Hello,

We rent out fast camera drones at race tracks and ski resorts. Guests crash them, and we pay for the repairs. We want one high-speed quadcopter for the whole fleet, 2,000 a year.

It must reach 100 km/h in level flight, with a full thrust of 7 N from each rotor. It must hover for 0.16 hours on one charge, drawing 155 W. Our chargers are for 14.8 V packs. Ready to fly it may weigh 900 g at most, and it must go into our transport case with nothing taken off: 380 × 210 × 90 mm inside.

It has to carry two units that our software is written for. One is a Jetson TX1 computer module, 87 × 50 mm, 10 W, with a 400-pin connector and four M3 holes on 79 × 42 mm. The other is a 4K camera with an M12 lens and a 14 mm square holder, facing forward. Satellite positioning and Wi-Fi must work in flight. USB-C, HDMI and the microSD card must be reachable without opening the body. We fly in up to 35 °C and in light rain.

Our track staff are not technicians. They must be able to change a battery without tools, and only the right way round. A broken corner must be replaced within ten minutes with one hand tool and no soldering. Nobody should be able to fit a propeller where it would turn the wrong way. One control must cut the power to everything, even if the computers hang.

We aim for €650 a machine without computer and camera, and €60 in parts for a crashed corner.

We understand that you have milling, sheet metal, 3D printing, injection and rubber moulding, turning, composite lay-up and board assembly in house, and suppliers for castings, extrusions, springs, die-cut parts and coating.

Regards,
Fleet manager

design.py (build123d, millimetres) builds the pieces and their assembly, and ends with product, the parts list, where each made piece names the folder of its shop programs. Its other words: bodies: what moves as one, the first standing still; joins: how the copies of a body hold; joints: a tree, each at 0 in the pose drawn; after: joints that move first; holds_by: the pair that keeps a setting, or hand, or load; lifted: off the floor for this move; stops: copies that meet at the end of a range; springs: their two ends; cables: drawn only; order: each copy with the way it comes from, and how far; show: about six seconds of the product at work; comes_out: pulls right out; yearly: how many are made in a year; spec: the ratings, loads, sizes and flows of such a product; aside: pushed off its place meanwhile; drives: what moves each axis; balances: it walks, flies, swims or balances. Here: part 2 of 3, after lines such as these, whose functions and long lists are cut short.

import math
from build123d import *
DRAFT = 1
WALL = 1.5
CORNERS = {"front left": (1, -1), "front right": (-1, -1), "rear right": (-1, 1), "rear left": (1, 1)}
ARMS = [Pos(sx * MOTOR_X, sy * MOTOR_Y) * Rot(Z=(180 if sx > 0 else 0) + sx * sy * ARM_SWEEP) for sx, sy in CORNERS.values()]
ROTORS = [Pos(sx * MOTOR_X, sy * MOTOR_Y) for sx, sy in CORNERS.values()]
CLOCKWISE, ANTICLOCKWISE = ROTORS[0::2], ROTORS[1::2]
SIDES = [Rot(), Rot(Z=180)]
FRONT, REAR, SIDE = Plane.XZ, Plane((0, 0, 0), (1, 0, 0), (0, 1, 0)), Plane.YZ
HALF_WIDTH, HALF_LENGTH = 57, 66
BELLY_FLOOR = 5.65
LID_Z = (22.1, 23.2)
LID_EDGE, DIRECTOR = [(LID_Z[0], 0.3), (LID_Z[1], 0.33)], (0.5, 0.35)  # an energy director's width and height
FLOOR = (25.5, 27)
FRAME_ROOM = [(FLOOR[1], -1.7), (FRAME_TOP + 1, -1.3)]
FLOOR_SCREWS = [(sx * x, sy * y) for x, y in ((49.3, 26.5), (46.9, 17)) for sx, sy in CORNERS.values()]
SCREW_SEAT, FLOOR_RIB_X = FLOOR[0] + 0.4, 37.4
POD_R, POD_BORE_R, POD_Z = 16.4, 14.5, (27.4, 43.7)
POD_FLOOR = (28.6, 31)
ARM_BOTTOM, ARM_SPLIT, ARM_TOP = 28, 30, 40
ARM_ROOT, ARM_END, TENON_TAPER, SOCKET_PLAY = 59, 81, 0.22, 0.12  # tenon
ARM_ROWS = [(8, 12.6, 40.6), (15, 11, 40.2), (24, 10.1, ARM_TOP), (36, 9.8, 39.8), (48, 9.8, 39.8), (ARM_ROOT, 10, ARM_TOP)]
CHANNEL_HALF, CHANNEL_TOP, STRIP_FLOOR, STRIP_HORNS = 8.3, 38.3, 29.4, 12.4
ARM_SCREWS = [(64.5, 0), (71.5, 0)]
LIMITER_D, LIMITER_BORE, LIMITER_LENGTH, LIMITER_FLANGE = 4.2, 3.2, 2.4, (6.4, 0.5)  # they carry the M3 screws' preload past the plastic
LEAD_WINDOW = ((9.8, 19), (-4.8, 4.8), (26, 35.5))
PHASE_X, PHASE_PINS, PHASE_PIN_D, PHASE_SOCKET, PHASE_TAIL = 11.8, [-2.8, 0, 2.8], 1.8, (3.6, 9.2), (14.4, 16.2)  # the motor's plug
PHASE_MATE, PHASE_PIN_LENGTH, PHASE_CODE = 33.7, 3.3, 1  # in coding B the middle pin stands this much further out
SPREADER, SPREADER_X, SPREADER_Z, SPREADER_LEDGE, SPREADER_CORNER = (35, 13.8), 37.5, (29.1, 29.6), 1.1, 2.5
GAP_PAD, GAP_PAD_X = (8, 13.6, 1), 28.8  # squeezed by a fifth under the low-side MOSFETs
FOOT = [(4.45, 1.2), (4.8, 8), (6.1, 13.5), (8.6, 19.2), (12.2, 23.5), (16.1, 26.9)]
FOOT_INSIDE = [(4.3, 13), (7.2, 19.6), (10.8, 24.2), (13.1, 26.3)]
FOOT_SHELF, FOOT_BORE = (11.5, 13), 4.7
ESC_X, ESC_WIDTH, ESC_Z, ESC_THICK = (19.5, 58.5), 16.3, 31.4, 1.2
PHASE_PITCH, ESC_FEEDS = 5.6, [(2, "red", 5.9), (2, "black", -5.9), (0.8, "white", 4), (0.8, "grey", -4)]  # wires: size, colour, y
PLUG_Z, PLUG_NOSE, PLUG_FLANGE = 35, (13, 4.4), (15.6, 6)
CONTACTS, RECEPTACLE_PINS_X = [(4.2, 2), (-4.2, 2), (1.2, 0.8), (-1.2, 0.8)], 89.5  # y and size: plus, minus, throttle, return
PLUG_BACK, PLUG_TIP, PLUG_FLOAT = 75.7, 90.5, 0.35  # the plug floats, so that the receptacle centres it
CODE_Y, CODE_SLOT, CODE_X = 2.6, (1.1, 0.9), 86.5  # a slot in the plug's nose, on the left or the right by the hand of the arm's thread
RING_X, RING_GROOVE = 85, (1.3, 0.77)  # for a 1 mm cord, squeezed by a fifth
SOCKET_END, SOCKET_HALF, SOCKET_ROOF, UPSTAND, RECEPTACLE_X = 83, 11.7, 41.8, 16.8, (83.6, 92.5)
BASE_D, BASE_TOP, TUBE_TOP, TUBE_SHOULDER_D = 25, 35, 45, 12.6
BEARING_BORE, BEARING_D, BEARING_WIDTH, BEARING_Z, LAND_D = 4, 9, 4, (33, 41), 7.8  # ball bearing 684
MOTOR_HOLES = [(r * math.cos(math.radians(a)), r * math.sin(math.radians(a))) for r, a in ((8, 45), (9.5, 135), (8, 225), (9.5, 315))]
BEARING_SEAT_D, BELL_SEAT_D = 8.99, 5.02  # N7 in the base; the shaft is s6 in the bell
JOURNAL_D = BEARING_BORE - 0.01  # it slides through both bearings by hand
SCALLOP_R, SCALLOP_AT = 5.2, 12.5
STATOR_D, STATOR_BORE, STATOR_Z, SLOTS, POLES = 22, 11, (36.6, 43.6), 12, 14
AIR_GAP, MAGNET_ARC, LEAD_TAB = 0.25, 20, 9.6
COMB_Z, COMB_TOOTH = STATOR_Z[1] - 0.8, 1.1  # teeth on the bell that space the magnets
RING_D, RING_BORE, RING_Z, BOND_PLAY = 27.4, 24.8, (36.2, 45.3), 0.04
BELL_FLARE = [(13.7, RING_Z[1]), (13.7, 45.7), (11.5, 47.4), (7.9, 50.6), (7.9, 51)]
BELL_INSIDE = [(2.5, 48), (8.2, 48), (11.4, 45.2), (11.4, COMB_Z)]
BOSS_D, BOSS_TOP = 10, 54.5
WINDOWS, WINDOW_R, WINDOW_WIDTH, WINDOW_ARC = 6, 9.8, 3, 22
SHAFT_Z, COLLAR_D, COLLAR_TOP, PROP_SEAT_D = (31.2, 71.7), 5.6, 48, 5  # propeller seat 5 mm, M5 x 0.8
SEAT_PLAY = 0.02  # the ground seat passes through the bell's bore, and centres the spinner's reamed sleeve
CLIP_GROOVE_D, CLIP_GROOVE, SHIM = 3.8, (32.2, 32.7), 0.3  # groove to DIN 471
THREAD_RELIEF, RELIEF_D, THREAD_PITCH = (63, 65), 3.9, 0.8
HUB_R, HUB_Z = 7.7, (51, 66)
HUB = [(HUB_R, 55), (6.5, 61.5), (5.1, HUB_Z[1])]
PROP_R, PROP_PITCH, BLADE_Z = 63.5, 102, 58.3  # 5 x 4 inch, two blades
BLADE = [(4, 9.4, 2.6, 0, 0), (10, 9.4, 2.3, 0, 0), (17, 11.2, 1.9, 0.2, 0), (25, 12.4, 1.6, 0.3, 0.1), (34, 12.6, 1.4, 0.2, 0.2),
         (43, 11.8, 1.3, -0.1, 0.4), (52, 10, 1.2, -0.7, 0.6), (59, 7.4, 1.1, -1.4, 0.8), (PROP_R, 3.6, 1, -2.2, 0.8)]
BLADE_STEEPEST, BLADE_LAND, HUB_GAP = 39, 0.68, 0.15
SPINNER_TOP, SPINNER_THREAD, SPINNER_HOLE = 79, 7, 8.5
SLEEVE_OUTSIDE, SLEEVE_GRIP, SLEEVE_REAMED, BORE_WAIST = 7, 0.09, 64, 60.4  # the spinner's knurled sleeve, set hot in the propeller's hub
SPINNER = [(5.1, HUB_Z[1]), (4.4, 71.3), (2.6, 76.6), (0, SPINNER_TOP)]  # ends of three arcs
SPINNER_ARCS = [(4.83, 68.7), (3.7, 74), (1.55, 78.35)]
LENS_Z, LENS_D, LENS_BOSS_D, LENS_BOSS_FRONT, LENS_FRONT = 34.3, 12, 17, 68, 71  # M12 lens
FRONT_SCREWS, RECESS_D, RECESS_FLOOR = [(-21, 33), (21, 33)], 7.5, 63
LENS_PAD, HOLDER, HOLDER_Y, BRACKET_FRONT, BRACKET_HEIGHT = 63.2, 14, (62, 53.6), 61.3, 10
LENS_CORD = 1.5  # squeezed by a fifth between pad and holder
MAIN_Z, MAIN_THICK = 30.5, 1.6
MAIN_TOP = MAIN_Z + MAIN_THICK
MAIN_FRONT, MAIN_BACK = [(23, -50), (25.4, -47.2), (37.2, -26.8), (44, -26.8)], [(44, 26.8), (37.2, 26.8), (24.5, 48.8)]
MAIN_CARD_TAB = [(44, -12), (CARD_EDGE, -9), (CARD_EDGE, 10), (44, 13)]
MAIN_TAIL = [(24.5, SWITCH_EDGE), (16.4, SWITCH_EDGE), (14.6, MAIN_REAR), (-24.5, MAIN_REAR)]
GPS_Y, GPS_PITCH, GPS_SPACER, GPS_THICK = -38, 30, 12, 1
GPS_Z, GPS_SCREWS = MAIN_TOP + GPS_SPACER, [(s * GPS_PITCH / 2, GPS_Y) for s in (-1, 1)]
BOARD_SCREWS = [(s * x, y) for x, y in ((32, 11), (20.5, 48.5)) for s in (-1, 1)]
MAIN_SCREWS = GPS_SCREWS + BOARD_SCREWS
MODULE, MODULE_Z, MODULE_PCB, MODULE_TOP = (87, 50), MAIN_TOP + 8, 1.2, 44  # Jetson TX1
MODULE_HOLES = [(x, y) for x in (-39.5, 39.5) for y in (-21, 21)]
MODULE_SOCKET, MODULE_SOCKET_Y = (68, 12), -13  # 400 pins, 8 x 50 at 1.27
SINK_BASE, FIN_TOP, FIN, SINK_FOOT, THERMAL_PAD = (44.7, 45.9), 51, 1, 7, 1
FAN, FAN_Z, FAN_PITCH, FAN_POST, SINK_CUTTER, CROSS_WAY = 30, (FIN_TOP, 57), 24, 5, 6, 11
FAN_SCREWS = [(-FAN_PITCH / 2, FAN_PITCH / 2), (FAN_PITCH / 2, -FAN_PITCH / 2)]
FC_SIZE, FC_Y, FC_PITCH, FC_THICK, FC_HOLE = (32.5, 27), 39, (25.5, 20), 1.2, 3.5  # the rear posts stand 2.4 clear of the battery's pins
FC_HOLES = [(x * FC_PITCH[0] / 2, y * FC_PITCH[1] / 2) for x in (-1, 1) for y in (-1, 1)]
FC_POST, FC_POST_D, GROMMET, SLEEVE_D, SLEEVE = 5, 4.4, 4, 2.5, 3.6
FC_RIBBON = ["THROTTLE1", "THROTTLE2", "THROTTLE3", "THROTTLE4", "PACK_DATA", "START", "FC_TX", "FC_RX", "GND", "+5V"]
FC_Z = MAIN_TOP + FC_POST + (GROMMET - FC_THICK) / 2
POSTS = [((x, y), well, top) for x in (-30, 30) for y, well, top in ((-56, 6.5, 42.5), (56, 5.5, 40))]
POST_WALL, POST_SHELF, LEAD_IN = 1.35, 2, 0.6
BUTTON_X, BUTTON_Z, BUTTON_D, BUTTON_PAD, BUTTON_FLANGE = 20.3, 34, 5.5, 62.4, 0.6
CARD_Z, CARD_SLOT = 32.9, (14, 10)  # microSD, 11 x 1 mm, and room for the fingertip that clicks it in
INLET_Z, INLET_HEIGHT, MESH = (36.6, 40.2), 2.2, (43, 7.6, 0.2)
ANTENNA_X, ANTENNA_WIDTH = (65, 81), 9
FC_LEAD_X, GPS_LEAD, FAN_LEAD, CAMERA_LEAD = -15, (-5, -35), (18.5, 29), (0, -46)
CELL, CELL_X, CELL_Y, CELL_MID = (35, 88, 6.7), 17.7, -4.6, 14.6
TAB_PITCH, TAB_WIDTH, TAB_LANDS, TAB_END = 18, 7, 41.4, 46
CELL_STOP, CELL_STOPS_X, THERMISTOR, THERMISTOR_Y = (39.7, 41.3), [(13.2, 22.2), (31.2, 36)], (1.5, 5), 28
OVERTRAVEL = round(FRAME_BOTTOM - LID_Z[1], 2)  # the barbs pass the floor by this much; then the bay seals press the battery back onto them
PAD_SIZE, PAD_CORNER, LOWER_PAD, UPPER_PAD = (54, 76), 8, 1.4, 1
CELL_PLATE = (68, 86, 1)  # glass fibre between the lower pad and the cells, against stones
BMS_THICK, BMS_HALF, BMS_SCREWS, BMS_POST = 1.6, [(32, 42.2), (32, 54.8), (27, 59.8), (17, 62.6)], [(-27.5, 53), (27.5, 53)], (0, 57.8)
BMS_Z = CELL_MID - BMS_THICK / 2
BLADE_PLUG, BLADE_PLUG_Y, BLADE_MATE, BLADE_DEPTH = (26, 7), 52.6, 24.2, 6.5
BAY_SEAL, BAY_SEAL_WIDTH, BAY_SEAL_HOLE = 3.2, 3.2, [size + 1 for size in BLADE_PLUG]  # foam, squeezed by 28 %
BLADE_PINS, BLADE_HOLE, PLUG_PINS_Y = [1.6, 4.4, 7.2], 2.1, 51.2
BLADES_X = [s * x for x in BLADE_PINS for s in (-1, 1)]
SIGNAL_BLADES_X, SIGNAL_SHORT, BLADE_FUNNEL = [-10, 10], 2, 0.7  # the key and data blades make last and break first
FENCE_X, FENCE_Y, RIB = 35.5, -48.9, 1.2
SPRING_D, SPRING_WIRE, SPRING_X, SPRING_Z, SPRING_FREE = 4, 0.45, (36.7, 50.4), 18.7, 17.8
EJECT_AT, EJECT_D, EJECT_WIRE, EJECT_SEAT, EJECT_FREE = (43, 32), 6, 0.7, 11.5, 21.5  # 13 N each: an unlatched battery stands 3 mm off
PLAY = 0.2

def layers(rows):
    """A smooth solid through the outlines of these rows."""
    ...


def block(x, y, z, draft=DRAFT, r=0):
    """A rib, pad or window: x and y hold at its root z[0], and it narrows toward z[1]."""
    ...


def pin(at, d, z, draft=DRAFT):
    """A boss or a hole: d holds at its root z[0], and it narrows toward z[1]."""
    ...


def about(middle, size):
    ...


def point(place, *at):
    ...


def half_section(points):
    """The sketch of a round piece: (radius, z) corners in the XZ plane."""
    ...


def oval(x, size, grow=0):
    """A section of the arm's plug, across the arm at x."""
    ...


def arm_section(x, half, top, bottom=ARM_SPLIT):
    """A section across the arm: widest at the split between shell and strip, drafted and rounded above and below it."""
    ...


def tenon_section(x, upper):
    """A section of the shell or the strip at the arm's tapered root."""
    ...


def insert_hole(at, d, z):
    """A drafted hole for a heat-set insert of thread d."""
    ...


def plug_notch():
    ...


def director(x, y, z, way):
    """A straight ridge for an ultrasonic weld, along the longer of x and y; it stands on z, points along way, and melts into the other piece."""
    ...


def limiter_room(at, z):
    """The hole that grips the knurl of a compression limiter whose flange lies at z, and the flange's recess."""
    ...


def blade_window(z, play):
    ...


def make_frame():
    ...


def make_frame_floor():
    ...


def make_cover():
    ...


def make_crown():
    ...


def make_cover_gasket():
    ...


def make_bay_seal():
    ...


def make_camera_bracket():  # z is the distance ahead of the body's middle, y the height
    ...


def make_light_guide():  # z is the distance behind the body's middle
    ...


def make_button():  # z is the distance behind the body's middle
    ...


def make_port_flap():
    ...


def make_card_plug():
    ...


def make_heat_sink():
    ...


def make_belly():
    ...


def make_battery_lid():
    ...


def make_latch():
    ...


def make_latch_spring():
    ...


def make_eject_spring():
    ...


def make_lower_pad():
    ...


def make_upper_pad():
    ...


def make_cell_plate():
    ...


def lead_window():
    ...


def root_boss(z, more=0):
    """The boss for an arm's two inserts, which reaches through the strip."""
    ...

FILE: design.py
def make_arm():
    lean = math.tan(math.radians(DRAFT))
    end_wall = ARM_END - WALL
    with BuildPart() as arm:
        loft([arm_section(*row) for row in ARM_ROWS])
        loft([tenon_section(x, upper=True) for x in (ARM_ROOT, ARM_END)], ruled=True)
        chamfer([e for e in arm.faces().sort_by(Axis.X)[-1].edges() if e.center().Z > ARM_SPLIT + 1], 0.5)
        add(block((0, end_wall), about(0, 2 * CHANNEL_HALF), (ARM_SPLIT, CHANNEL_TOP), 0.6), mode=Mode.SUBTRACT)
        # The pod
        with BuildSketch(Plane.XZ) as pod:
            Polygon((0, POD_Z[0]), (POD_R - 0.2, POD_Z[0]), (POD_R, ARM_SPLIT), (POD_R - (POD_Z[1] - ARM_SPLIT) * lean, POD_Z[1]), (0, POD_Z[1]), align=None)
            fillet(pod.vertices().group_by(Axis.Y)[-1].sort_by(Axis.X)[-1], 1)
        revolve(axis=Axis.Z)
        add(pin((0, 0), 2 * POD_BORE_R, (POD_FLOOR[1], POD_Z[1] + 1), -DRAFT), mode=Mode.SUBTRACT)
        # Motor pilot, foot seat and foot boss, screw holes, window for the motor's socket
        add(pin((0, 0), 2 * POD_BORE_R + 0.2, (POD_Z[0], POD_FLOOR[0]), 3), mode=Mode.SUBTRACT)
        add([pin((0, 0), BEARING_D - 0.1, (POD_FLOOR[1], POD_FLOOR[1] + 0.7), 10), pin((0, 0), 5.6, (POD_FLOOR[0], FOOT_SHELF[1]))])
        add([pin((0, 0), 6, (POD_FLOOR[1] + 1, POD_FLOOR[1] - 0.5)), pin((0, 0), 2.8, (POD_FLOOR[1], 22)), pin((0, 0), 1.9, (FOOT_SHELF[1], 23), 0.6)], mode=Mode.SUBTRACT)
        add([room for at in MOTOR_HOLES for room in limiter_room(at, POD_FLOOR[0])], mode=Mode.SUBTRACT)
        add(lead_window(), mode=Mode.SUBTRACT)
        # Screw boss, the plug's notch, back stop and key, ribs over the speed controller
        add(root_boss((CHANNEL_TOP + 0.5, ARM_BOTTOM)))
        add(block((ARM_SCREWS[1][0], PLUG_BACK), about(0, RIB + 0.2), (CHANNEL_TOP + 0.5, PLUG_Z - 2), 0.6))
        add(block((PLUG_BACK - 0.5, end_wall + 0.5), about(0, RIB), (CHANNEL_TOP + 0.5, PLUG_Z + PLUG_NOSE[1] / 2 + 0.15), 0.6))
        add([insert_hole(at, 3, (ARM_BOTTOM, ARM_BOTTOM + 9)) for at in ARM_SCREWS], mode=Mode.SUBTRACT)
        add(plug_notch(), mode=Mode.SUBTRACT)
        for s in (-1, 1):
            edge = sorted((s * (ESC_WIDTH / 2 - 0.8), s * (CHANNEL_HALF + 0.5)))
            add([block(about(x, RIB + 0.2), edge, (CHANNEL_TOP + 0.3, ESC_Z + ESC_THICK + 0.15), 0.6) for x in (ESC_X[0] + 16, ESC_X[1] - 9)])
            add([block(about(x, RIB + 0.2), edge, (CHANNEL_TOP + 0.3, ESC_Z + 0.1), 0.6) for x in (ESC_X[0] - 0.8, ESC_X[1] + 0.8)])
    return arm.part


def spreader_room(more, z, draft):
    return block(about(SPREADER_X, SPREADER[0] + 2 * more), about(0, SPREADER[1] + 2 * more), z, draft, r=SPREADER_CORNER + more)


def make_heat_spreader():  # it lies open to the propeller's wash under the arm
    with BuildPart() as spreader:
        with BuildSketch():
            RectangleRounded(*SPREADER, SPREADER_CORNER)
        extrude(amount=SPREADER_Z[1] - SPREADER_Z[0])
    return spreader.part


def make_arm_strip():
    end_wall = ARM_END - WALL
    with BuildPart() as strip:
        loft([arm_section(x, half, ARM_SPLIT, ARM_BOTTOM) for x, half, _ in ARM_ROWS])
        loft([tenon_section(x, upper=False) for x in (ARM_ROOT, ARM_END)], ruled=True)
        add([pin((0, 0), 2 * POD_R + 0.1, (ARM_BOTTOM - 1, ARM_SPLIT + 1), 0), block((0, STRIP_HORNS), about(0, 2 * POD_R), (ARM_BOTTOM - 1, ARM_SPLIT + 1), 0)], mode=Mode.SUBTRACT)
        # A lip that locates in the arm and carries the speed controller but clears its MOSFETs, the plug's saddle
        add(block((ESC_X[0] - 1.8, end_wall - 0.15), about(0, 2 * CHANNEL_HALF - 0.15), (ARM_SPLIT, ESC_Z), 2))
        add(block((ESC_X[0] - 0.7, PLUG_BACK + 0.5), about(0, ESC_WIDTH - 1.9), (ESC_Z + 0.5, STRIP_FLOOR), r=1), mode=Mode.SUBTRACT)
        add(block((ESC_X[0] + 4, ESC_X[0] + 14), about(0, ESC_WIDTH + 2), (ESC_Z + 0.5, ARM_SPLIT)), mode=Mode.SUBTRACT)
        add(block((end_wall - 0.6, ARM_END - 0.1), about(0, PLUG_NOSE[0] + 0.5), (ARM_SPLIT, ESC_Z + 0.2)))
        add(block((end_wall + 0.05, ARM_END - 0.15), about(0, PLUG_NOSE[0] + 0.4), (ESC_Z + 0.2, PLUG_Z - PLUG_NOSE[1] / 2 - PLUG_FLOAT)))
        # The tongue that carries the motor's socket, with its stop
        tongue = about(0, 2 * LEAD_WINDOW[1][1] - 0.5)
        add([block((POD_BORE_R + 0.2, POD_R + 1), tongue, (ARM_SPLIT, ARM_BOTTOM)), block((LEAD_WINDOW[0][0] + 0.25, POD_R + 0.5), tongue, (ARM_SPLIT, POD_FLOOR[0]), r=1.9)])
        add(block((PHASE_TAIL[1] + 0.15, ESC_X[0] - 1), about(0, PHASE_SOCKET[1] - 1), (ARM_SPLIT, ESC_Z - 0.1)))
        # Rebate and window for the heat spreader, opening for the boss, energy directors under the arm's walls
        add([spreader_room(0.1, (SPREADER_Z[0], ARM_SPLIT), -DRAFT), spreader_room(-SPREADER_LEDGE, (ARM_BOTTOM, ARM_SPLIT), DRAFT)], mode=Mode.SUBTRACT)
        add(root_boss((ARM_SPLIT, ARM_BOTTOM - 0.5), 0.1), mode=Mode.SUBTRACT)
        add([director((POD_R - 1.5, ARM_END - 0.5), about(s * (CHANNEL_HALF + 0.75), DIRECTOR[0]), ARM_SPLIT, 1) for s in (-1, 1)])
    return strip.part


def make_foot():
    rim_r, spigot_top = FOOT[-1][0], POD_FLOOR[0] - 0.15
    with BuildPart() as foot:
        with BuildSketch(Plane.XZ):
            with BuildLine():
                Spline(*FOOT)
                Polyline(FOOT[-1], (rim_r + 0.05, POD_Z[0]), (POD_BORE_R, POD_Z[0]), (POD_BORE_R - 0.15, spigot_top), (FOOT_INSIDE[-1][0] + 0.1, spigot_top), FOOT_INSIDE[-1])
                Spline(*FOOT_INSIDE)
                Polyline(FOOT_INSIDE[0], (1.25, FOOT_SHELF[1]), (1.25, FOOT_SHELF[0]), (FOOT_BORE / 2, FOOT_SHELF[0]), (FOOT_BORE / 2 + 0.15, 0), (FOOT[0][0] - 1.2, 0))
                RadiusArc((FOOT[0][0] - 1.2, 0), FOOT[0], -1.25)
            make_face()
        revolve(axis=Axis.Z)
        add(block((0, 3.6), about(0, 1.1), (FOOT_SHELF[1] + 0.5, FOOT_SHELF[0] - 0.3)), mode=Mode.SUBTRACT)  # drain
    return foot.part


# ================================================================ motor and rotor
def make_motor_base():
    bottom, seat, land = POD_FLOOR[1], BEARING_SEAT_D / 2, LAND_D / 2
    with BuildPart() as base:
        revolve(half_section([(seat + 0.3, bottom), (BASE_D / 2, bottom), (BASE_D / 2, BASE_TOP), (TUBE_SHOULDER_D / 2, BASE_TOP),
                              (TUBE_SHOULDER_D / 2, STATOR_Z[0]), (STATOR_BORE / 2 - 0.02, STATOR_Z[0]), (STATOR_BORE / 2 - 0.02, TUBE_TOP - 0.3),
                              (STATOR_BORE / 2 - 0.32, TUBE_TOP), (seat + 0.3, TUBE_TOP), (seat, TUBE_TOP - 0.3), (seat, BEARING_Z[1]), (land, BEARING_Z[1]),
                              (land, BEARING_Z[0] + BEARING_WIDTH), (seat, BEARING_Z[0] + BEARING_WIDTH), (seat, bottom + 0.3)]), Axis.Z)
        with BuildSketch(Plane.XY.offset(bottom)):
            with PolarLocations(SCALLOP_AT, 4):
                Circle(SCALLOP_R)
            with Locations(*MOTOR_HOLES):
                Circle(3 / 2)
        extrude(amount=BASE_TOP - bottom, mode=Mode.SUBTRACT)
    return base.part


def make_bell():
    spigot, bore = (RING_BORE - BOND_PLAY) / 2, PROP_SEAT_D / 2
    with BuildPart() as bell:
        revolve(half_section([*BELL_FLARE, (BOSS_D / 2, HUB_Z[0]), (BOSS_D / 2, BOSS_TOP - 0.3), (BOSS_D / 2 - 0.3, BOSS_TOP), (bore, BOSS_TOP),
                              *BELL_INSIDE, (spigot - 0.3, COMB_Z), (spigot, COMB_Z + 0.3), (spigot, RING_Z[1])]), Axis.Z)
        # A notch for the end of each magnet
        with BuildSketch(Plane.XY.offset(COMB_Z)):
            Circle(RING_D / 2)
            with PolarLocations(spigot, POLES, (MAGNET_ARC + 360 / POLES) / 2):
                Rectangle(4, COMB_TOOTH, mode=Mode.SUBTRACT)
        extrude(amount=STATOR_Z[1] - COMB_Z, mode=Mode.SUBTRACT)
        # Cooling windows
        with BuildSketch(Plane.XY.offset(STATOR_Z[1])):
            for k in range(WINDOWS):
                with BuildLine(mode=Mode.PRIVATE):
                    path = CenterArc((0, 0), WINDOW_R, k * 360 / WINDOWS - WINDOW_ARC / 2, WINDOW_ARC)
                SlotArc(path, WINDOW_WIDTH)
        extrude(amount=BOSS_TOP - STATOR_Z[1], mode=Mode.SUBTRACT)
    return bell.part


def make_flux_ring():
    with BuildPart() as ring:
        with BuildSketch(Plane.XY.offset(RING_Z[0])):
            Circle(RING_D / 2)
            Circle(RING_BORE / 2, mode=Mode.SUBTRACT)
        extrude(amount=RING_Z[1] - RING_Z[0])
        chamfer(ring.edges().group_by(Axis.Z)[-1].sort_by(SortBy.RADIUS)[0], 0.2)
    return ring.part


def make_shaft():  # the right- and left-hand shafts differ in their thread only
    journal, seat, slip, thread = JOURNAL_D / 2, BELL_SEAT_D / 2, (PROP_SEAT_D - SEAT_PLAY) / 2, PROP_SEAT_D / 2
    with BuildPart() as shaft:
        revolve(half_section([(0, SHAFT_Z[0]), (journal - 0.3, SHAFT_Z[0]), (journal, SHAFT_Z[0] + 0.3), (journal, CLIP_GROOVE[0]), (CLIP_GROOVE_D / 2, CLIP_GROOVE[0]),
                              (CLIP_GROOVE_D / 2, CLIP_GROOVE[1]), (journal, CLIP_GROOVE[1]), (journal, TUBE_TOP), (COLLAR_D / 2, TUBE_TOP), (COLLAR_D / 2, COLLAR_TOP),
                              (seat, COLLAR_TOP), (seat, BOSS_TOP), (slip, BOSS_TOP + 0.3), (slip, THREAD_RELIEF[0]), (RELIEF_D / 2, THREAD_RELIEF[0]),
                              (RELIEF_D / 2, THREAD_RELIEF[1]), (thread, THREAD_RELIEF[1]), (thread, SHAFT_Z[1] - 0.6), (thread - 0.6, SHAFT_Z[1]), (0, SHAFT_Z[1])]), Axis.Z)
    return shaft.part


def blade_chord(station, hand):
    """Trailing and leading edge of a blade's station as (y, z); hand is 1 for an anticlockwise propeller."""
    radius, chord, _, sweep, rise = station
    angle = min(math.atan(PROP_PITCH / (2 * math.pi * radius)), math.radians(BLADE_STEEPEST))
    return [(hand * (sweep + s * chord / 2 * math.cos(angle)), BLADE_Z + rise + s * chord / 2 * math.sin(angle)) for s in (-1, 1)]


def blade_section(station, hand):
    """An aerofoil with a nearly flat underside, thickest at a third of its chord, and a land at each edge."""
    radius, _, thickness, _, _ = station
    (y0, z0), (y1, z1) = blade_chord(station, hand)
    belly = thickness * math.hypot(y1 - y0, z1 - z0) / abs(y1 - y0) - BLADE_LAND
    shape = [(0, 0), (0.2, 0.5), (0.45, 0.88), (0.68, 1), (0.88, 0.7), (1, 0)]
    upper = [Vector(radius, y0 + (y1 - y0) * t, z0 + (z1 - z0) * t + BLADE_LAND / 2 + 0.85 * belly * h) for t, h in shape]
    lower = [Vector(radius, y0 + (y1 - y0) * t, z0 + (z1 - z0) * t - BLADE_LAND / 2 - 0.15 * belly * h) for t, h in shape]
    along = [t for t, _ in shape]
    return Face(Wire([Edge.make_spline(upper, parameters=along), Edge.make_line(upper[-1], lower[-1]),
                      Edge.make_spline(lower, parameters=along), Edge.make_line(lower[0], upper[0])]))


def make_propeller(hand):
    (_, z0), (y1, z1) = blade_chord(BLADE[0], hand)
    with BuildPart() as blade:
        loft([blade_section(station, hand) for station in BLADE])
    # The root's fairing stands on the hub's widest ring, so that the mould draws under the blade.
    with BuildPart() as fairing:
        with BuildSketch(SIDE):
            wide = y1 + 0.15 * hand
            Polygon((-wide, HUB[0][1] - 1), (wide, HUB[0][1] - 1), (wide, z1), (-wide, z0), align=None)
        extrude(amount=HUB_R + 1, dir=(1, 0, 0))
        add(pin((0, 0), 2 * HUB_R + 0.1, (HUB[0][1] - 1, HUB_Z[1]), -0.6), mode=Mode.INTERSECT)
    with BuildPart() as propeller:
        revolve(half_section([(0, HUB_Z[0] + HUB_GAP), (HUB_R - 0.1, HUB_Z[0] + HUB_GAP), *HUB, (0, HUB_Z[1])]), Axis.Z)
        with PolarLocations(0, 2):
            add(blade.part)
            add(fairing.part)
        # The bore that grips the spinner's sleeve, and room for the bell's boss
        add([pin((0, 0), SLEEVE_OUTSIDE - SLEEVE_GRIP, (BORE_WAIST, end), -0.5) for end in HUB_Z] + [pin((0, 0), BOSS_D + 0.6, (HUB_Z[0], BOSS_TOP + 0.3))], mode=Mode.SUBTRACT)
    return propeller.part


def make_propeller_ccw():
    return make_propeller(1)


def make_propeller_cw():
    return make_propeller(-1)


def make_spinner():  # the right- and left-hand spinners differ in their thread only
    base, thread, core, sleeve = HUB_Z[1], PROP_SEAT_D / 2, (PROP_SEAT_D - THREAD_PITCH) / 2, SLEEVE_OUTSIDE / 2
    with BuildPart() as spinner:
        with BuildSketch(Plane.XZ):
            with BuildLine():
                for start, middle, end in zip(SPINNER, SPINNER_ARCS, SPINNER[1:]):
                    ThreePointArc(start, middle, end)
                # M5 x 0.8 blind hole, and the sleeve that is reamed for the shaft and seats on the bell
                Polyline(SPINNER[-1], (0, base + SPINNER_HOLE + core * math.tan(math.radians(31))), (core, base + SPINNER_HOLE),
                         (core, base + SPINNER_THREAD), (thread, base + SPINNER_THREAD), (thread, BOSS_TOP + 0.2), (thread + 0.2, BOSS_TOP),
                         (sleeve - 0.3, BOSS_TOP), (sleeve, BOSS_TOP + 0.3), (sleeve, base), SPINNER[0])
            make_face()
        revolve(axis=Axis.Z)
    return spinner.part


# ================================================================ bare circuit boards
def board_outline(right_half):
    return right_half + [(-x, y) for x, y in right_half[::-1]]


def make_board(corners, thickness, screw_holes, pin_holes=()):
    with BuildPart() as board:
        with BuildSketch() as sketch:
            Polygon(*corners, align=None)
            fillet(sketch.vertices(), 1)
            for at, d in [*screw_holes, *pin_holes]:
                with Locations(at):
                    Circle(d / 2, mode=Mode.SUBTRACT)
        extrude(amount=thickness)
    return board.part


MAIN_BOARD = (MAIN_FRONT + MAIN_CARD_TAB + MAIN_BACK + MAIN_TAIL + [(-x, y) for x, y in (MAIN_FRONT + MAIN_BACK)[::-1]], MAIN_THICK, [(at, 2.2) for at in MAIN_SCREWS])
FC_BOARD = (board_outline([(FC_SIZE[0] / 2, y) for y in about(0, FC_SIZE[1])]), FC_THICK, [(at, FC_HOLE) for at in FC_HOLES])
ESC_BOARD = ([(x, s * ESC_WIDTH / 2) for x, s in ((ESC_X[1], -1), (ESC_X[1], 1), (ESC_X[0], 1), (ESC_X[0], -1))], ESC_THICK, [])
BMS_BOARD = (board_outline(BMS_HALF), BMS_THICK, [(at, 2.4) for at in BMS_SCREWS])


def make_main_board():
    arm_pins = [(tuple((place * Pos(RECEPTACLE_PINS_X, y)).position)[:2], d) for place in ARMS for y, d in CONTACTS]
    return make_board(*MAIN_BOARD, arm_pins + [((x, PLUG_PINS_Y), BLADE_HOLE) for x in BLADES_X])


def make_flight_controller():
    return make_board(*FC_BOARD)


def make_speed_controller():
    return make_board(*ESC_BOARD)


def make_battery_board():
    return make_board(*BMS_BOARD, [((x, BLADE_PLUG_Y), BLADE_HOLE) for x in BLADES_X])


def make_ring(bore, outside, height):
    with BuildPart() as ring:
        with BuildSketch():
            Circle(outside / 2)
            Circle(bore / 2, mode=Mode.SUBTRACT)
        extrude(amount=height)
    return ring.part


def make_outer_ring():
    with BuildPart() as ring:
        add(make_ring(5.9, BEARING_D, BEARING_WIDTH))
        chamfer(ring.edges().filter_by(GeomType.CIRCLE).group_by(SortBy.RADIUS)[-1], 0.3)
    return ring.part


def make_screw(d, length, head_d, head_h, key=0, point=0):
    """A button head with a hexagon socket of size key, or a pan head with a cross recess."""
    tip = [(0, -length), (0.2, -length), (d / 2, point - length)] if point else [(0, -length), (0.38 * d, -length), (d / 2, 0.12 * d - length)]
    with BuildPart() as screw:
        with BuildSketch(Plane.XZ):
            with BuildLine():
                rim, crest = (head_d / 2, head_h * (0.15 if key else 0.45)), (head_d * (0.22 if key else 0.3), head_h)
                Polyline(crest, (0, head_h), *tip, (d / 2, 0), (head_d / 2, 0), rim)
                RadiusArc(rim, crest, -head_d * (0.6 if key else 0.35))
            make_face()
        revolve(axis=Axis.Z)
        with BuildSketch(Plane.XY.offset(head_h)):
            if key:
                RegularPolygon(key / 2, 6, major_radius=False)
            else:
                Rectangle(d, 0.22 * d)
                Rectangle(0.22 * d, d)
        extrude(amount=-0.65 * head_h, mode=Mode.SUBTRACT)
    return screw.part


def make_insert(d, length):
    with BuildPart() as insert:
        revolve(half_section([(d / 2, 0), (d / 2, -length), (d / 2 + 0.5, -length), (d / 2 + 0.5, 0)]), Axis.Z)
    return insert.part


def make_clip():
    with BuildPart() as clip:
        with BuildSketch():
            Circle(5.5 / 2)
            with Locations((2.9, -1.15), (2.9, 1.15)):
                Circle(0.95)
                Circle(0.5, mode=Mode.SUBTRACT)
            Circle(CLIP_GROOVE_D / 2, mode=Mode.SUBTRACT)
            with Locations((3, 0)):
                Rectangle(3, 0.5, mode=Mode.SUBTRACT)
        extrude(amount=0.4)
    return clip.part


def make_stator():
    with BuildPart() as stator:
        with BuildSketch(Plane.XY.offset(STATOR_Z[0])):
            Circle(STATOR_D / 2)
            Circle(STATOR_D / 2 - 0.6, mode=Mode.SUBTRACT)
            with PolarLocations(STATOR_D / 2, SLOTS, 180 / SLOTS):
                Rectangle(2, 1.3, mode=Mode.SUBTRACT)
            with PolarLocations(8.4, SLOTS):
                Rectangle(4.4, 1.6)
            Circle(TUBE_SHOULDER_D / 2)
            Circle(STATOR_BORE / 2, mode=Mode.SUBTRACT)
        extrude(amount=STATOR_Z[1] - STATOR_Z[0])
    return stator.part


def make_winding():
    height, middle = STATOR_Z[1] - STATOR_Z[0], sum(STATOR_Z) / 2
    with BuildPart() as coil:
        with BuildSketch(SIDE.offset(6.8)):
            with Locations((0, middle)):
                RectangleRounded(3.3, height + 2.2, 1.1)
        with BuildSketch(SIDE.offset(10.1)):
            with Locations((0, middle)):
                RectangleRounded(4.6, height + 2.4, 1.4)
        loft()
        with Locations((8.4, 0, middle)):
            Box(5, 1.6, height, mode=Mode.SUBTRACT)
    with BuildPart() as winding:
        with PolarLocations(0, SLOTS):
            add(coil.part)
        with Locations((0, 0, STATOR_Z[0] - 1.3)):
            add(make_ring(15, 17.4, 0.8))
        add(block((8.4, LEAD_TAB), (-2.6, 2.6), (STATOR_Z[0] - 0.9, BASE_TOP + 0.2), 0))
    return winding.part


def phase_places(shift):
    """The places of the motor's three pins, the middle one moved outward by shift."""
    return [(PHASE_X + (0 if y else shift), y) for y in PHASE_PINS]


def make_motor_plug(shift):
    """The stator's terminal block: it lies in a scallop of the base, and so clocks the stator."""
    with BuildPart() as plug:
        with BuildSketch(Plane.XY.offset(PHASE_MATE)):
            with Locations((SCALLOP_AT, 0)):
                Circle(SCALLOP_R - 0.1)
            Circle(POD_BORE_R - 0.6, mode=Mode.INTERSECT)
        extrude(amount=BASE_TOP + 0.2 - PHASE_MATE)
        add([pin(at, PHASE_PIN_D, (PHASE_MATE, PHASE_MATE - PHASE_PIN_LENGTH), 0) for at in phase_places(shift)])
        chamfer(plug.edges().group_by(Axis.Z)[0], 0.4)
    return plug.part


def make_motor_socket(shift):
    top = PHASE_MATE - 0.1
    with BuildPart() as socket:
        add(block(about(PHASE_X, PHASE_SOCKET[0]), about(0, PHASE_SOCKET[1]), (ARM_SPLIT, top), 0, r=1.75))
        add([block((PHASE_X, PHASE_TAIL[1]), about(0, PHASE_SOCKET[1] - 0.6), (ARM_SPLIT, top), 0),
             block(PHASE_TAIL, about(0, PHASE_SOCKET[1] - 0.6), (top, LEAD_WINDOW[2][1] - 0.1), 0)])
        for at in phase_places(shift):
            add([pin(at, PHASE_PIN_D, (top, ARM_SPLIT + 0.2), 0), pin(at, PHASE_PIN_D + 0.7, (top, top - 0.5), 45)], mode=Mode.SUBTRACT)
    return socket.part


def make_limiter():
    with BuildPart() as limiter:
        bore, r, (flange, thick) = LIMITER_BORE / 2, LIMITER_D / 2, LIMITER_FLANGE
        revolve(half_section([(bore, 0), (flange / 2, 0), (flange / 2, thick), (r, thick), (r, LIMITER_LENGTH), (bore, LIMITER_LENGTH)]), Axis.Z)
    return limiter.part


def make_magnet():
    with BuildPart() as magnet:
        inner, outer = STATOR_D / 2 + AIR_GAP, RING_BORE / 2 - 0.02
        revolve(half_section([(inner, STATOR_Z[0]), (outer, STATOR_Z[0]), (outer, STATOR_Z[1]), (inner, STATOR_Z[1])]), Axis.Z, MAGNET_ARC)
    return magnet.part


def code_key(side, play):
    """The slot in a plug's nose, or with play the rib in its receptacle."""
    top = PLUG_Z + PLUG_NOSE[1] / 2
    return block((CODE_X + 3 * play, PLUG_TIP + 1), about(side * CODE_Y, CODE_SLOT[0] - 2 * play), (top - CODE_SLOT[1] + play, top + 0.3), 0)


def make_arm_plug(side):
    with BuildPart() as plug:
        extrude(oval(PLUG_BACK, PLUG_FLANGE), ARM_END - WALL - 0.1 - PLUG_BACK)
        groove = about(RING_X, RING_GROOVE[0])
        extrude(oval(PLUG_BACK, PLUG_NOSE), groove[0] - PLUG_BACK)
        extrude(oval(PLUG_BACK, PLUG_NOSE, -RING_GROOVE[1]), PLUG_TIP - PLUG_BACK)
        extrude(oval(groove[1], PLUG_NOSE), PLUG_TIP - groove[1])
        chamfer(plug.faces().sort_by(Axis.X)[-1].outer_wire().edges(), 0.4)
        add([SIDE * pin((y, PLUG_Z), d, (PLUG_TIP, PLUG_TIP - 4), 0) for y, d in CONTACTS], mode=Mode.SUBTRACT)
        # The coding slot, and the notch that passes the arm's key only with this side up
        add([code_key(side, 0), block((PLUG_BACK, ARM_END - WALL - 0.1), about(0, RIB + 2 * PLUG_FLOAT + 0.1), (PLUG_Z + PLUG_NOSE[1] / 2 - 0.2, CHANNEL_TOP), 0)], mode=Mode.SUBTRACT)
    return plug.part


def make_arm_receptacle(side):
    with BuildPart() as receptacle:
        add(block(RECEPTACLE_X, about(0, PLUG_NOSE[0] + 2), (MAIN_TOP, 2 * PLUG_Z - MAIN_TOP), 0))
        extrude(oval(RECEPTACLE_X[0], PLUG_NOSE, 0.03), PLUG_TIP + 0.6 - RECEPTACLE_X[0], mode=Mode.SUBTRACT)
        loft([oval(RECEPTACLE_X[0], PLUG_NOSE, 0.33), oval(RECEPTACLE_X[0] + 0.6, PLUG_NOSE, 0.03)], ruled=True, mode=Mode.SUBTRACT)
        add([SIDE * pin((y, PLUG_Z), d, (PLUG_TIP + 0.8, PLUG_TIP - 3.5), 0) for y, d in CONTACTS] + [code_key(side, 0.1)])
    return receptacle.part


def make_plug_seal():
    grow = 0.5 - RING_GROOVE[1]
    path = oval(RING_X, PLUG_NOSE, grow).face().outer_wire()
    with BuildPart() as seal:
        sweep(Face(Wire.make_circle(0.5, Plane((RING_X, 0, PLUG_Z + PLUG_NOSE[1] / 2 + grow), z_dir=(0, 1, 0)))), path)
    return seal.part


def make_lens_seal():
    with BuildPart() as seal:
        Torus((LENS_D + LENS_CORD) / 2, LENS_CORD / 2)
    return seal.part


def make_camera():  # z is the distance ahead of the body's middle
    r = LENS_D / 2
    with BuildPart() as camera:
        add(block(about(0, HOLDER), about(0, HOLDER), HOLDER_Y, 0, r=1))
        revolve(half_section([(0, HOLDER_Y[0]), (r, HOLDER_Y[0]), (r, LENS_FRONT - 0.6), (r - 0.6, LENS_FRONT), (r - 1.4, LENS_FRONT),
                              (r - 2.4, LENS_FRONT - 1), (0, LENS_FRONT - 1)]), Axis.Z)
    return camera.part


def make_lens():
    r = LENS_D / 2 - 2.5
    with BuildPart() as lens:
        with BuildSketch(Plane.XZ):
            with BuildLine():
                Polyline((0, LENS_FRONT + 0.6), (0, LENS_FRONT - 1), (r, LENS_FRONT - 1))
                RadiusArc((r, LENS_FRONT - 1), (0, LENS_FRONT + 0.6), -4.7)
            make_face()
        revolve(axis=Axis.Z)
    return lens.part


def make_computer():
    top = MODULE_Z + MODULE_PCB
    with BuildPart() as computer:
        add(block(about(0, MODULE[0]), about(0, MODULE[1]), (MODULE_Z, top), 0, r=2))
        add(block(about(0, MODULE_SOCKET[0] - 2), about(MODULE_SOCKET_Y, MODULE_SOCKET[1] - 2), (MODULE_Z, MAIN_TOP + 2.5), 0))
        add(block(about(0, 23), about(0, 23), (top, MODULE_TOP), 0))
        add([block(about(x, 12), about(y, 14), (top, top + 1.2), 0) for x, y in ((-21, 9), (-21, -9), (21, 9))])
        add(block(about(23, 18), about(-9, 16), (top, top + 1.8), 0))
        add([pin((x, -22.5), 2.4, (top, top + 2), 0) for x in (-30, 30)])
        with Locations(*[(x, y, top) for x, y in MODULE_HOLES]):
            Hole(3.2 / 2)
    return computer.part


def make_computer_socket():
    with BuildPart() as socket:
        add(block(about(0, MODULE_SOCKET[0]), about(MODULE_SOCKET_Y, MODULE_SOCKET[1]), (MAIN_TOP, MAIN_TOP + 5), 0))
        add(block(about(0, MODULE_SOCKET[0] - 1.9), about(MODULE_SOCKET_Y, MODULE_SOCKET[1] - 1.9), (MAIN_TOP + 2.5, MODULE_Z), 0), mode=Mode.SUBTRACT)
    return socket.part


def make_thermal_pad(*size):
    with BuildPart() as pad:
        Box(*size, align=(Align.CENTER, Align.CENTER, Align.MIN))
    return pad.part


def make_fan():
    height = FAN_Z[1] - FAN_Z[0]
    with BuildPart() as fan:
        with BuildSketch():
            RectangleRounded(FAN, FAN, 2.5)
            Circle(FAN / 2 - 1, mode=Mode.SUBTRACT)
            with GridLocations(FAN_PITCH, FAN_PITCH, 2, 2):
                Circle(3.2 / 2, mode=Mode.SUBTRACT)
            Circle(7.5)
        extrude(amount=height)
        with BuildSketch():
            Rectangle(FAN - 1, 1.5)
            Rectangle(1.5, FAN - 1)
        extrude(amount=1)
        with PolarLocations(10.1, 7):
            with Locations((0, 0, height / 2 + 0.5)):
                Box(6.2, 6, 0.6, rotation=(35, 0, 0))
    return fan.part

def make_receiver():
    with BuildPart() as receiver:
        add(block(about(0, GPS_PITCH + 6), about(0, 20), (0, GPS_THICK), 0, r=2))
        add(block(about(0, 18), about(0, 18), (GPS_THICK, GPS_THICK + 4), 0, r=1.5))
        add(block((GPS_LEAD[0], 8), about(0, 14), (0, -2.8), 0))
        with Locations(*[(x, 0, GPS_THICK) for x, _ in GPS_SCREWS]):
            Hole(2.4 / 2)
    return receiver.part


def make_spacer():
    with BuildPart() as spacer:
        with BuildSketch():
            RegularPolygon(2, 6, major_radius=False)
        extrude(amount=GPS_SPACER)
        add(pin((0, 0), 2, (0, -5), 0))
        add(pin((0, 0), 2, (GPS_SPACER, GPS_SPACER - 6), 0), mode=Mode.SUBTRACT)
    return spacer.part


def make_inlet_mesh():
    with BuildPart() as mesh:
        add(layers(FRAME_ROOM) - layers([(z, offset - MESH[2]) for z, offset in FRAME_ROOM]))
        add(block((0, HALF_WIDTH), about(0, MESH[0]), about(sum(INLET_Z) / 2, MESH[1]), 0), mode=Mode.INTERSECT)
        add(block((0, HALF_WIDTH), about(0, CARD_SLOT[0] + 1), about(CARD_Z, CARD_SLOT[1] + 0.6), 0), mode=Mode.SUBTRACT)
    return mesh.part


def make_antenna():
    with BuildPart() as antenna:
        add(block(ANTENNA_X, about(0, ANTENNA_WIDTH), (SOCKET_ROOF, SOCKET_ROOF + 0.3), 0, r=1))
        add(block((ANTENNA_X[1] - 3, ANTENNA_X[1]), about(0, 2), (SOCKET_ROOF, SOCKET_ROOF + 1.5), 0))
    return antenna.part


def make_header(ways):
    """A JST SH side-entry header with its keyed plug; the lead leaves toward -x from the origin."""
    with BuildPart() as header:
        add(block((2, 6.25), about(0, ways + 2), (0, 2.9), 0))
        add(block((0, 2), about(0, ways + 1), (0.2, 2.7), 0))
    return header.part


def make_fan_header():
    with BuildPart() as header:
        add(block(about(0, 2.9), about(0, 4), (0, 4.25), 0))
        add(block(about(0, 2.5), about(0, 3), (4.25, 6.25), 0))
    return header.part


def make_camera_socket():
    with BuildPart() as socket:
        add(block(about(0, 11.5), (0, 5), (0, 2), 0))
        add(block(about(0, 8.2), (0, 2.5), (0.8, 1.2), 0), mode=Mode.SUBTRACT)
    return socket.part


def make_grommet():
    flange = (GROMMET - FC_THICK) / 2
    with BuildPart() as grommet:
        revolve(half_section([(SLEEVE_D / 2, 0), (2.4, 0), (2.4, flange), (FC_HOLE / 2, flange), (FC_HOLE / 2, GROMMET - flange), (2.4, GROMMET - flange), (2.4, GROMMET),
                              (SLEEVE_D / 2, GROMMET)]), Axis.Z)
    return grommet.part


def make_cell():
    """A pouch cell that lies above the stack's middle plane, with both tabs bent down onto the battery board."""
    end, on_board, foil = CELL_Y + CELL[1] / 2, BMS_THICK / 2, 0.3
    with BuildPart() as cell:
        with Locations((0, CELL_Y, CELL[2] / 2)):
            Box(*CELL)
        fillet(cell.edges().filter_by(Axis.Y), 1.5)
        for s in (-1, 1):
            with BuildSketch(SIDE.offset(s * TAB_PITCH / 2)):
                Polygon((end - 1, CELL[2] / 2), (end + 0.5, CELL[2] / 2), (TAB_LANDS, on_board), (TAB_END, on_board), (TAB_END, on_board + foil),
                        (TAB_LANDS + 0.2, on_board + foil), (end + 0.7, CELL[2] / 2 + foil), (end - 1, CELL[2] / 2 + foil), align=None)
            extrude(amount=TAB_WIDTH / 2, both=True)
    return cell.part


def make_thermistor():
    with BuildPart() as bead:
        Cylinder(THERMISTOR[0] / 2, THERMISTOR[1], rotation=(90, 0, 0))
        fillet(bead.edges().filter_by(GeomType.CIRCLE), 0.5)
    return bead.part


def blade(x, z, more=0, draft=0):
    return block(about(x, 0.8 + 2 * more), about(BLADE_PLUG_Y, 4.5 + 2 * more), z, draft)


def make_battery_plug():
    root = BLADE_MATE + OVERTRAVEL + PLAY
    with BuildPart() as plug:
        add(blade_window((MAIN_Z, root), 0))
        for places, tip in ((BLADES_X, root - BLADE_DEPTH), (SIGNAL_BLADES_X, root - BLADE_DEPTH + SIGNAL_SHORT)):
            add([part for x in places for part in (blade(x, (root, tip + 0.6)), blade(x, (tip + 0.6, tip), draft=20))])
    return plug.part


def make_battery_socket():  # the middle way is the charger's return
    with BuildPart() as socket:
        add(blade_window((BMS_Z + BMS_THICK, BLADE_MATE), 0))
        for x in (0, *BLADES_X, *SIGNAL_BLADES_X):
            add(blade(x, (BLADE_MATE, BLADE_MATE - BLADE_DEPTH)), mode=Mode.SUBTRACT)
        add([blade(x, (BLADE_MATE, BLADE_MATE - 1.4), BLADE_FUNNEL, 30) for x in BLADES_X + SIGNAL_BLADES_X], mode=Mode.SUBTRACT)
    return socket.part


def down(x, y, z):
    """The place of a screw or an insert that goes in from below."""
    return Pos(x, y, z) * Rot(X=180)


if __name__ == "__main__":
    arm, strip, foot, esc = make_arm(), make_arm_strip(), make_foot(), make_speed_controller()
    base, stator, winding, magnet = make_motor_base(), make_stator(), make_winding(), make_magnet()
    bell, flux_ring, shaft, spinner = make_bell(), make_flux_ring(), make_shaft(), make_spinner()
    propeller_cw, propeller_ccw = make_propeller_cw(), make_propeller_ccw()
    inner_ring, outer_ring = make_ring(BEARING_BORE, 5.6, BEARING_WIDTH), make_outer_ring()
    shim, clip = make_ring(BEARING_BORE + 0.1, 5.5, SHIM), make_clip()
    plug, plug_b, receptacle, receptacle_b = make_arm_plug(1), make_arm_plug(-1), make_arm_receptacle(1), make_arm_receptacle(-1)
    plug_seal, antenna, limiter, eject_spring = make_plug_seal(), make_antenna(), make_limiter(), make_eject_spring()
    motor_plug, motor_plug_b, motor_socket, motor_socket_b = make_motor_plug(0), make_motor_plug(PHASE_CODE), make_motor_socket(0), make_motor_socket(PHASE_CODE)
    spreader, gap_pad = make_heat_spreader(), make_thermal_pad(*GAP_PAD)
    cell, latch, spring, grommet = make_cell(), make_latch(), make_latch_spring(), make_grommet()
    module_post, fc_post, header_10 = make_ring(3, 5.5, MODULE_Z - MAIN_TOP), make_ring(2, FC_POST_D, FC_POST), make_header(10)
    sleeve, spacer, mesh, bay_seal = make_ring(2.1, SLEEVE_D, SLEEVE), make_spacer(), make_inlet_mesh(), make_bay_seal()
    m3x6, m3x8, m3x10 = (make_screw(3, length, 5.7, 1.65, key=2) for length in (6, 8, 10))
    m25x6, m25x10 = make_screw(2.5, 6, 4.7, 1.4, key=1.5), make_screw(2.5, 10, 4.7, 1.4, key=1.5)
    m2x5, m2x8 = make_screw(2, 5, 4, 1.6), make_screw(2, 8, 4, 1.6)
    tapping_short, tapping_long = make_screw(2.2, 6.5, 4.2, 1.8, point=1.8), make_screw(2.2, 9.5, 4.2, 1.8, point=1.8)
    insert_m3, insert_m25, insert_m2 = make_insert(3, 5), make_insert(2.5, 4), make_insert(2, 3)
    ahead, behind = FRONT.location, REAR.location

    assembly = Compound(children=[
        Location() * make_frame(),  # Frame-1
        Location() * make_frame_floor(),  # Frame floor-1
        *[down(x, y, SCREW_SEAT) * tapping_short for x, y in FLOOR_SCREWS],  # Floor screw
        *[side * Pos(0, BLADE_PLUG_Y, FLOOR[0] - BAY_SEAL) * bay_seal for side in SIDES],  # Bay seal
        *[side * mesh for side in SIDES],  # Inlet mesh
        Location() * make_cover(),  # Cover-1
        Location() * make_crown(),  # Crown-1
        Location() * make_cover_gasket(),  # Cover gasket-1
        *[down(*at, top) * insert_m25 for at, _, top in POSTS],  # Cover insert
        *[down(*at, top - POST_SHELF) * m25x6 for at, _, top in POSTS],  # Cover screw
        ahead * Pos(0, LENS_Z) * make_camera(),  # Camera-1
        ahead * Pos(0, LENS_Z) * make_lens(),  # Lens-1
        ahead * Pos(0, LENS_Z, (LENS_PAD + HOLDER_Y[0]) / 2) * make_lens_seal(),  # Lens seal-1
        ahead * make_camera_bracket(),  # Camera bracket-1
        *[ahead * Pos(x, z, BRACKET_FRONT) * insert_m25 for x, z in FRONT_SCREWS],  # Bracket insert
        *[ahead * Pos(x, z, RECESS_FLOOR) * m25x6 for x, z in FRONT_SCREWS],  # Camera screw
        behind * make_light_guide(),  # Light guide-1
        behind * Pos(BUTTON_X, -BUTTON_Z) * make_button(),  # Power button-1
        Location() * make_port_flap(),  # Port flap-1
        Location() * make_card_plug(),  # Card plug-1
        *[place * antenna for place in ARMS[:2]],  # Antenna
        Pos(Z=MAIN_Z) * make_main_board(),  # Main board-1
        *[Pos(x, y, MAIN_Z) * insert_m2 for x, y in MAIN_SCREWS],  # Board insert
        *[Pos(x, y, MAIN_TOP) * m2x5 for x, y in BOARD_SCREWS],  # Board screw
        *[place * receptacle for place in ARMS[1::2]],  # Arm receptacle
        *[place * receptacle_b for place in ARMS[0::2]],  # Arm receptacle B
        Location() * make_battery_plug(),  # Battery plug-1
        Location() * make_computer_socket(),  # Computer socket-1
        *[Pos(x, y, MAIN_TOP) * module_post for x, y in MODULE_HOLES],  # Computer standoff
        *[Pos(x, FC_Y + y, MAIN_TOP) * fc_post for x, y in FC_HOLES],  # Controller standoff
        *[Pos(FC_LEAD_X, FC_Y, z) * header_10 for z in (MAIN_TOP, FC_Z + FC_THICK)],  # Controller header
        Pos(*GPS_LEAD, MAIN_TOP) * make_header(6),  # Receiver header-1
        Pos(*FAN_LEAD, MAIN_TOP) * make_fan_header(),  # Fan header-1
        Pos(*CAMERA_LEAD, MAIN_TOP) * make_camera_socket(),  # Camera socket-1
        Pos(0, FC_Y, FC_Z) * make_flight_controller(),  # Flight controller-1
        *[Pos(x, FC_Y + y, MAIN_TOP + FC_POST) * grommet for x, y in FC_HOLES],  # Grommet
        *[Pos(x, FC_Y + y, MAIN_TOP + FC_POST) * sleeve for x, y in FC_HOLES],  # Grommet sleeve
        *[Pos(x, FC_Y + y, MAIN_TOP + FC_POST + SLEEVE) * m2x8 for x, y in FC_HOLES],  # Controller screw
        Location() * make_computer(),  # Computer-1
        Pos(Z=SINK_BASE[0] - THERMAL_PAD) * make_thermal_pad(23, 23, THERMAL_PAD),  # Thermal pad-1
        Location() * make_heat_sink(),  # Heat sink-1
        *[Pos(x, y, SINK_BASE[1]) * m3x10 for x, y in MODULE_HOLES],  # Sink screw
        Pos(Z=FAN_Z[0]) * make_fan(),  # Fan-1
        *[Pos(x, y, FAN_Z[1]) * m25x10 for x, y in FAN_SCREWS],  # Fan screw
        Pos(0, GPS_Y, GPS_Z) * make_receiver(),  # Satellite receiver-1
        *[Pos(x, y, MAIN_TOP) * spacer for x, y in GPS_SCREWS],  # Receiver spacer
        *[Pos(x, y, GPS_Z + GPS_THICK) * m2x5 for x, y in GPS_SCREWS],  # Receiver screw
        Location() * make_belly(),  # Belly-1
        Location() * make_battery_lid(),  # Battery lid-1
        Pos(Z=BELLY_FLOOR) * make_lower_pad(),  # Lower pad-1
        Pos(0, CELL_Y, CELL_MID - CELL[2] - CELL_PLATE[2]) * make_cell_plate(),  # Cell plate-1
        Pos(Z=LID_Z[0] - UPPER_PAD) * make_upper_pad(),  # Upper pad-1
        *[Pos(x, 0, CELL_MID) * Rot(Y=flip) * cell for flip in (180, 0) for x in (-CELL_X, CELL_X)],  # Cell
        Pos(Z=BMS_Z) * make_battery_board(),  # Battery board-1
        Location() * make_battery_socket(),  # Battery socket-1
        *[Pos(x, y, BMS_Z + BMS_THICK) * tapping_short for x, y in BMS_SCREWS],  # Battery screw
        *[side * latch for side in SIDES],  # Latch
        *[side * Pos(SPRING_X[0], 0, SPRING_Z) * Rot(Y=90) * spring for side in SIDES],  # Latch spring
        *[side * Pos(*EJECT_AT, EJECT_SEAT) * eject_spring for side in SIDES],  # Eject spring
        Pos(0, THERMISTOR_Y, CELL_MID) * make_thermistor(),  # Cell thermistor-1
        *[place * arm for place in ARMS],  # Arm
        *[place * strip for place in ARMS],  # Arm strip
        *[place * Pos(Z=ESC_Z) * esc for place in ARMS],  # Speed controller
        *[place * plug for place in ARMS[1::2]],  # Arm plug
        *[place * plug_b for place in ARMS[0::2]],  # Arm plug B
        *[place * Pos(SPREADER_X, 0, SPREADER_Z[0]) * spreader for place in ARMS],  # Heat spreader
        *[place * Pos(GAP_PAD_X, 0, SPREADER_Z[1]) * gap_pad for place in ARMS],  # Gap pad
        *[place * motor_socket for place in ARMS[1::2]],  # Motor socket
        *[place * motor_socket_b for place in ARMS[0::2]],  # Motor socket B
        *[place * motor_plug for place in ARMS[1::2]],  # Motor plug
        *[place * motor_plug_b for place in ARMS[0::2]],  # Motor plug B
        *[place * Pos(x, y, POD_FLOOR[0]) * limiter for place in ARMS for x, y in MOTOR_HOLES],  # Motor limiter
        *[place * Pos(x, y, ARM_BOTTOM - LIMITER_LENGTH) * limiter for place in ARMS for x, y in ARM_SCREWS],  # Arm limiter
        *[place * plug_seal for place in ARMS],  # Plug seal
        *[place * down(x, y, ARM_BOTTOM) * insert_m3 for place in ARMS for x, y in ARM_SCREWS],  # Arm insert
        *[place * down(x, y, ARM_BOTTOM - LIMITER_LENGTH) * m3x8 for place in ARMS for x, y in ARM_SCREWS],  # Arm screw
        *[place * foot for place in ARMS],  # Foot
        *[place * down(0, 0, FOOT_SHELF[0]) * tapping_long for place in ARMS],  # Foot screw
        *[place * base for place in ARMS],  # Motor base
        *[place * down(x, y, POD_FLOOR[0]) * m3x6 for place in ARMS for x, y in MOTOR_HOLES],  # Motor screw
        *[place * stator for place in ARMS[1::2]],  # Stator
        *[place * stator for place in ARMS[0::2]],  # Stator B
        *[place * winding for place in ARMS[1::2]],  # Winding
        *[place * winding for place in ARMS[0::2]],  # Winding B
        *[place * Pos(Z=z) * outer_ring for place in ROTORS for z in BEARING_Z],  # Bearing outer ring
        *[place * Pos(Z=z) * inner_ring for place in ROTORS for z in BEARING_Z],  # Bearing inner ring
        *[place * Pos(Z=CLIP_GROOVE[1]) * shim for place in ROTORS],  # Shim
        *[place * Pos(Z=CLIP_GROOVE[0] + 0.05) * clip for place in ROTORS],  # Shaft clip
        *[place * bell for place in ROTORS],  # Bell
        *[place * flux_ring for place in ROTORS],  # Flux ring
        *[place * Rot(Z=k * 360 / POLES) * magnet for place in ROTORS for k in range(POLES)],  # Magnet
        *[place * shaft for place in CLOCKWISE],  # Shaft LH
        *[place * shaft for place in ANTICLOCKWISE],  # Shaft RH
        *[place * propeller_cw for place in CLOCKWISE],  # Propeller CW
        *[place * propeller_ccw for place in ANTICLOCKWISE],  # Propeller CCW
        *[place * spinner for place in CLOCKWISE],  # Spinner LH
        *[place * spinner for place in ANTICLOCKWISE],  # Spinner RH
    ])


# ================================================================ the product
UP, DOWN = [0, 0, 1], [0, 0, -1]
ROTOR_NAMES = [f"{corner} rotor" for corner in CORNERS]
HANDED = [("LH-1", "CW-1"), ("RH-1", "CCW-1"), ("LH-2", "CW-2"), ("RH-2", "CCW-2")]
# Motors with a left-hand shaft and their arms have coding B, and fit the clockwise corners only. These endings name the coded copies.
CODED = [" B-1", "-1", " B-2", "-2"]
LATCHES = {"left latch": 1, "right latch": -1}


def copies(name, count, group=0):
    """The names of one group of count copies."""
    return [f"{name}-{group * count + k + 1}" for k in range(count)]


def put(names, way=None, travel=30):
    return {"put": [names] if isinstance(names, str) else names, **({"from": way, "travel": travel} if way else {})}


def heading(place, *way):
    return point(Rot(place.orientation), *way)


def cable(d, colour, *stations, place=Location(), body="frame"):
    return {"d": d, "finish": f"{colour} rubber", "through": [[body, point(place, *at), heading(place, *way)] for at, way in stations]}


def arm_cables(place):
    on_board, along = ESC_Z + ESC_THICK, (1, 0, 0)
    phases = [cable(1.5, "black", ((PHASE_TAIL[1], 3.4 * k, on_board + 0.75), along), ((ESC_X[0] + 3, PHASE_PITCH * k, on_board + 0.75), along), place=place) for k in (-1, 0, 1)]
    feeds = [cable(d, colour, ((ESC_X[1] - 2, y, on_board + d / 2), along), ((ARM_SCREWS[1][0] - 3, y, PLUG_Z), along), ((PLUG_BACK, y, PLUG_Z), along), place=place)
             for d, colour, y in ESC_FEEDS]
    return phases + feeds


def body_cables():
    low, fc, gps = MAIN_TOP + 1.45, FC_Z + FC_THICK + 1.45, GPS_Z - 1.4
    fc_bend, gps_bend = (fc - low) / 2, (gps - low) / 2
    ribbons = [cable(0.7, "black", ((x, y, low), (-1, 0, 0)), ((x - bend, y, low + bend), UP), ((x, y, low + 2 * bend), (1, 0, 0)))
               for (x, middle), ways, bend in (((FC_LEAD_X, FC_Y), len(FC_RIBBON), fc_bend), (GPS_LEAD, 6, gps_bend)) for y in [middle + k - (ways - 1) / 2 for k in range(ways)]]
    coax = [cable(0.8, "grey", ((x, -23.7, MODULE_Z + MODULE_PCB + 1.4), (0, -1, 0)),
                  (point(place, ANTENNA_X[1], 0, SOCKET_ROOF + 0.9), heading(place, -1, 0, 0))) for x, place in zip((30, -30), ARMS)]
    return ribbons + coax + [
        cable(1.2, "red", ((FAN_PITCH / 2, FAN / 2, FIN_TOP - 0.5), (0, 1, -0.2)), ((FAN_PITCH / 2 + 0.5, MODULE[1] / 2, FIN_TOP - 2.2), (0.3, 0.9, -0.3)),
              ((*FAN_LEAD, MAIN_TOP + 10), DOWN), ((*FAN_LEAD, MAIN_TOP + 6.25), DOWN)),
        cable(0.3, "orange", ((0, -HOLDER_Y[1], LENS_Z + 5.8), (0, 1, 0)), ((0, -50, LENS_Z + 2.5), DOWN), ((*CAMERA_LEAD, MAIN_TOP + 1), (0, 1, 0))),
        cable(0.8, "black", ((0, THERMISTOR_Y + THERMISTOR[1] / 2, CELL_MID), (0, 1, 0)), ((0, CELL_Y + CELL[1] / 2, CELL_MID), (0, 1, 0)),
              ((0, BMS_HALF[0][1] + 1.5, BMS_Z - 0.45), (0, 1, 0)), body="battery")]
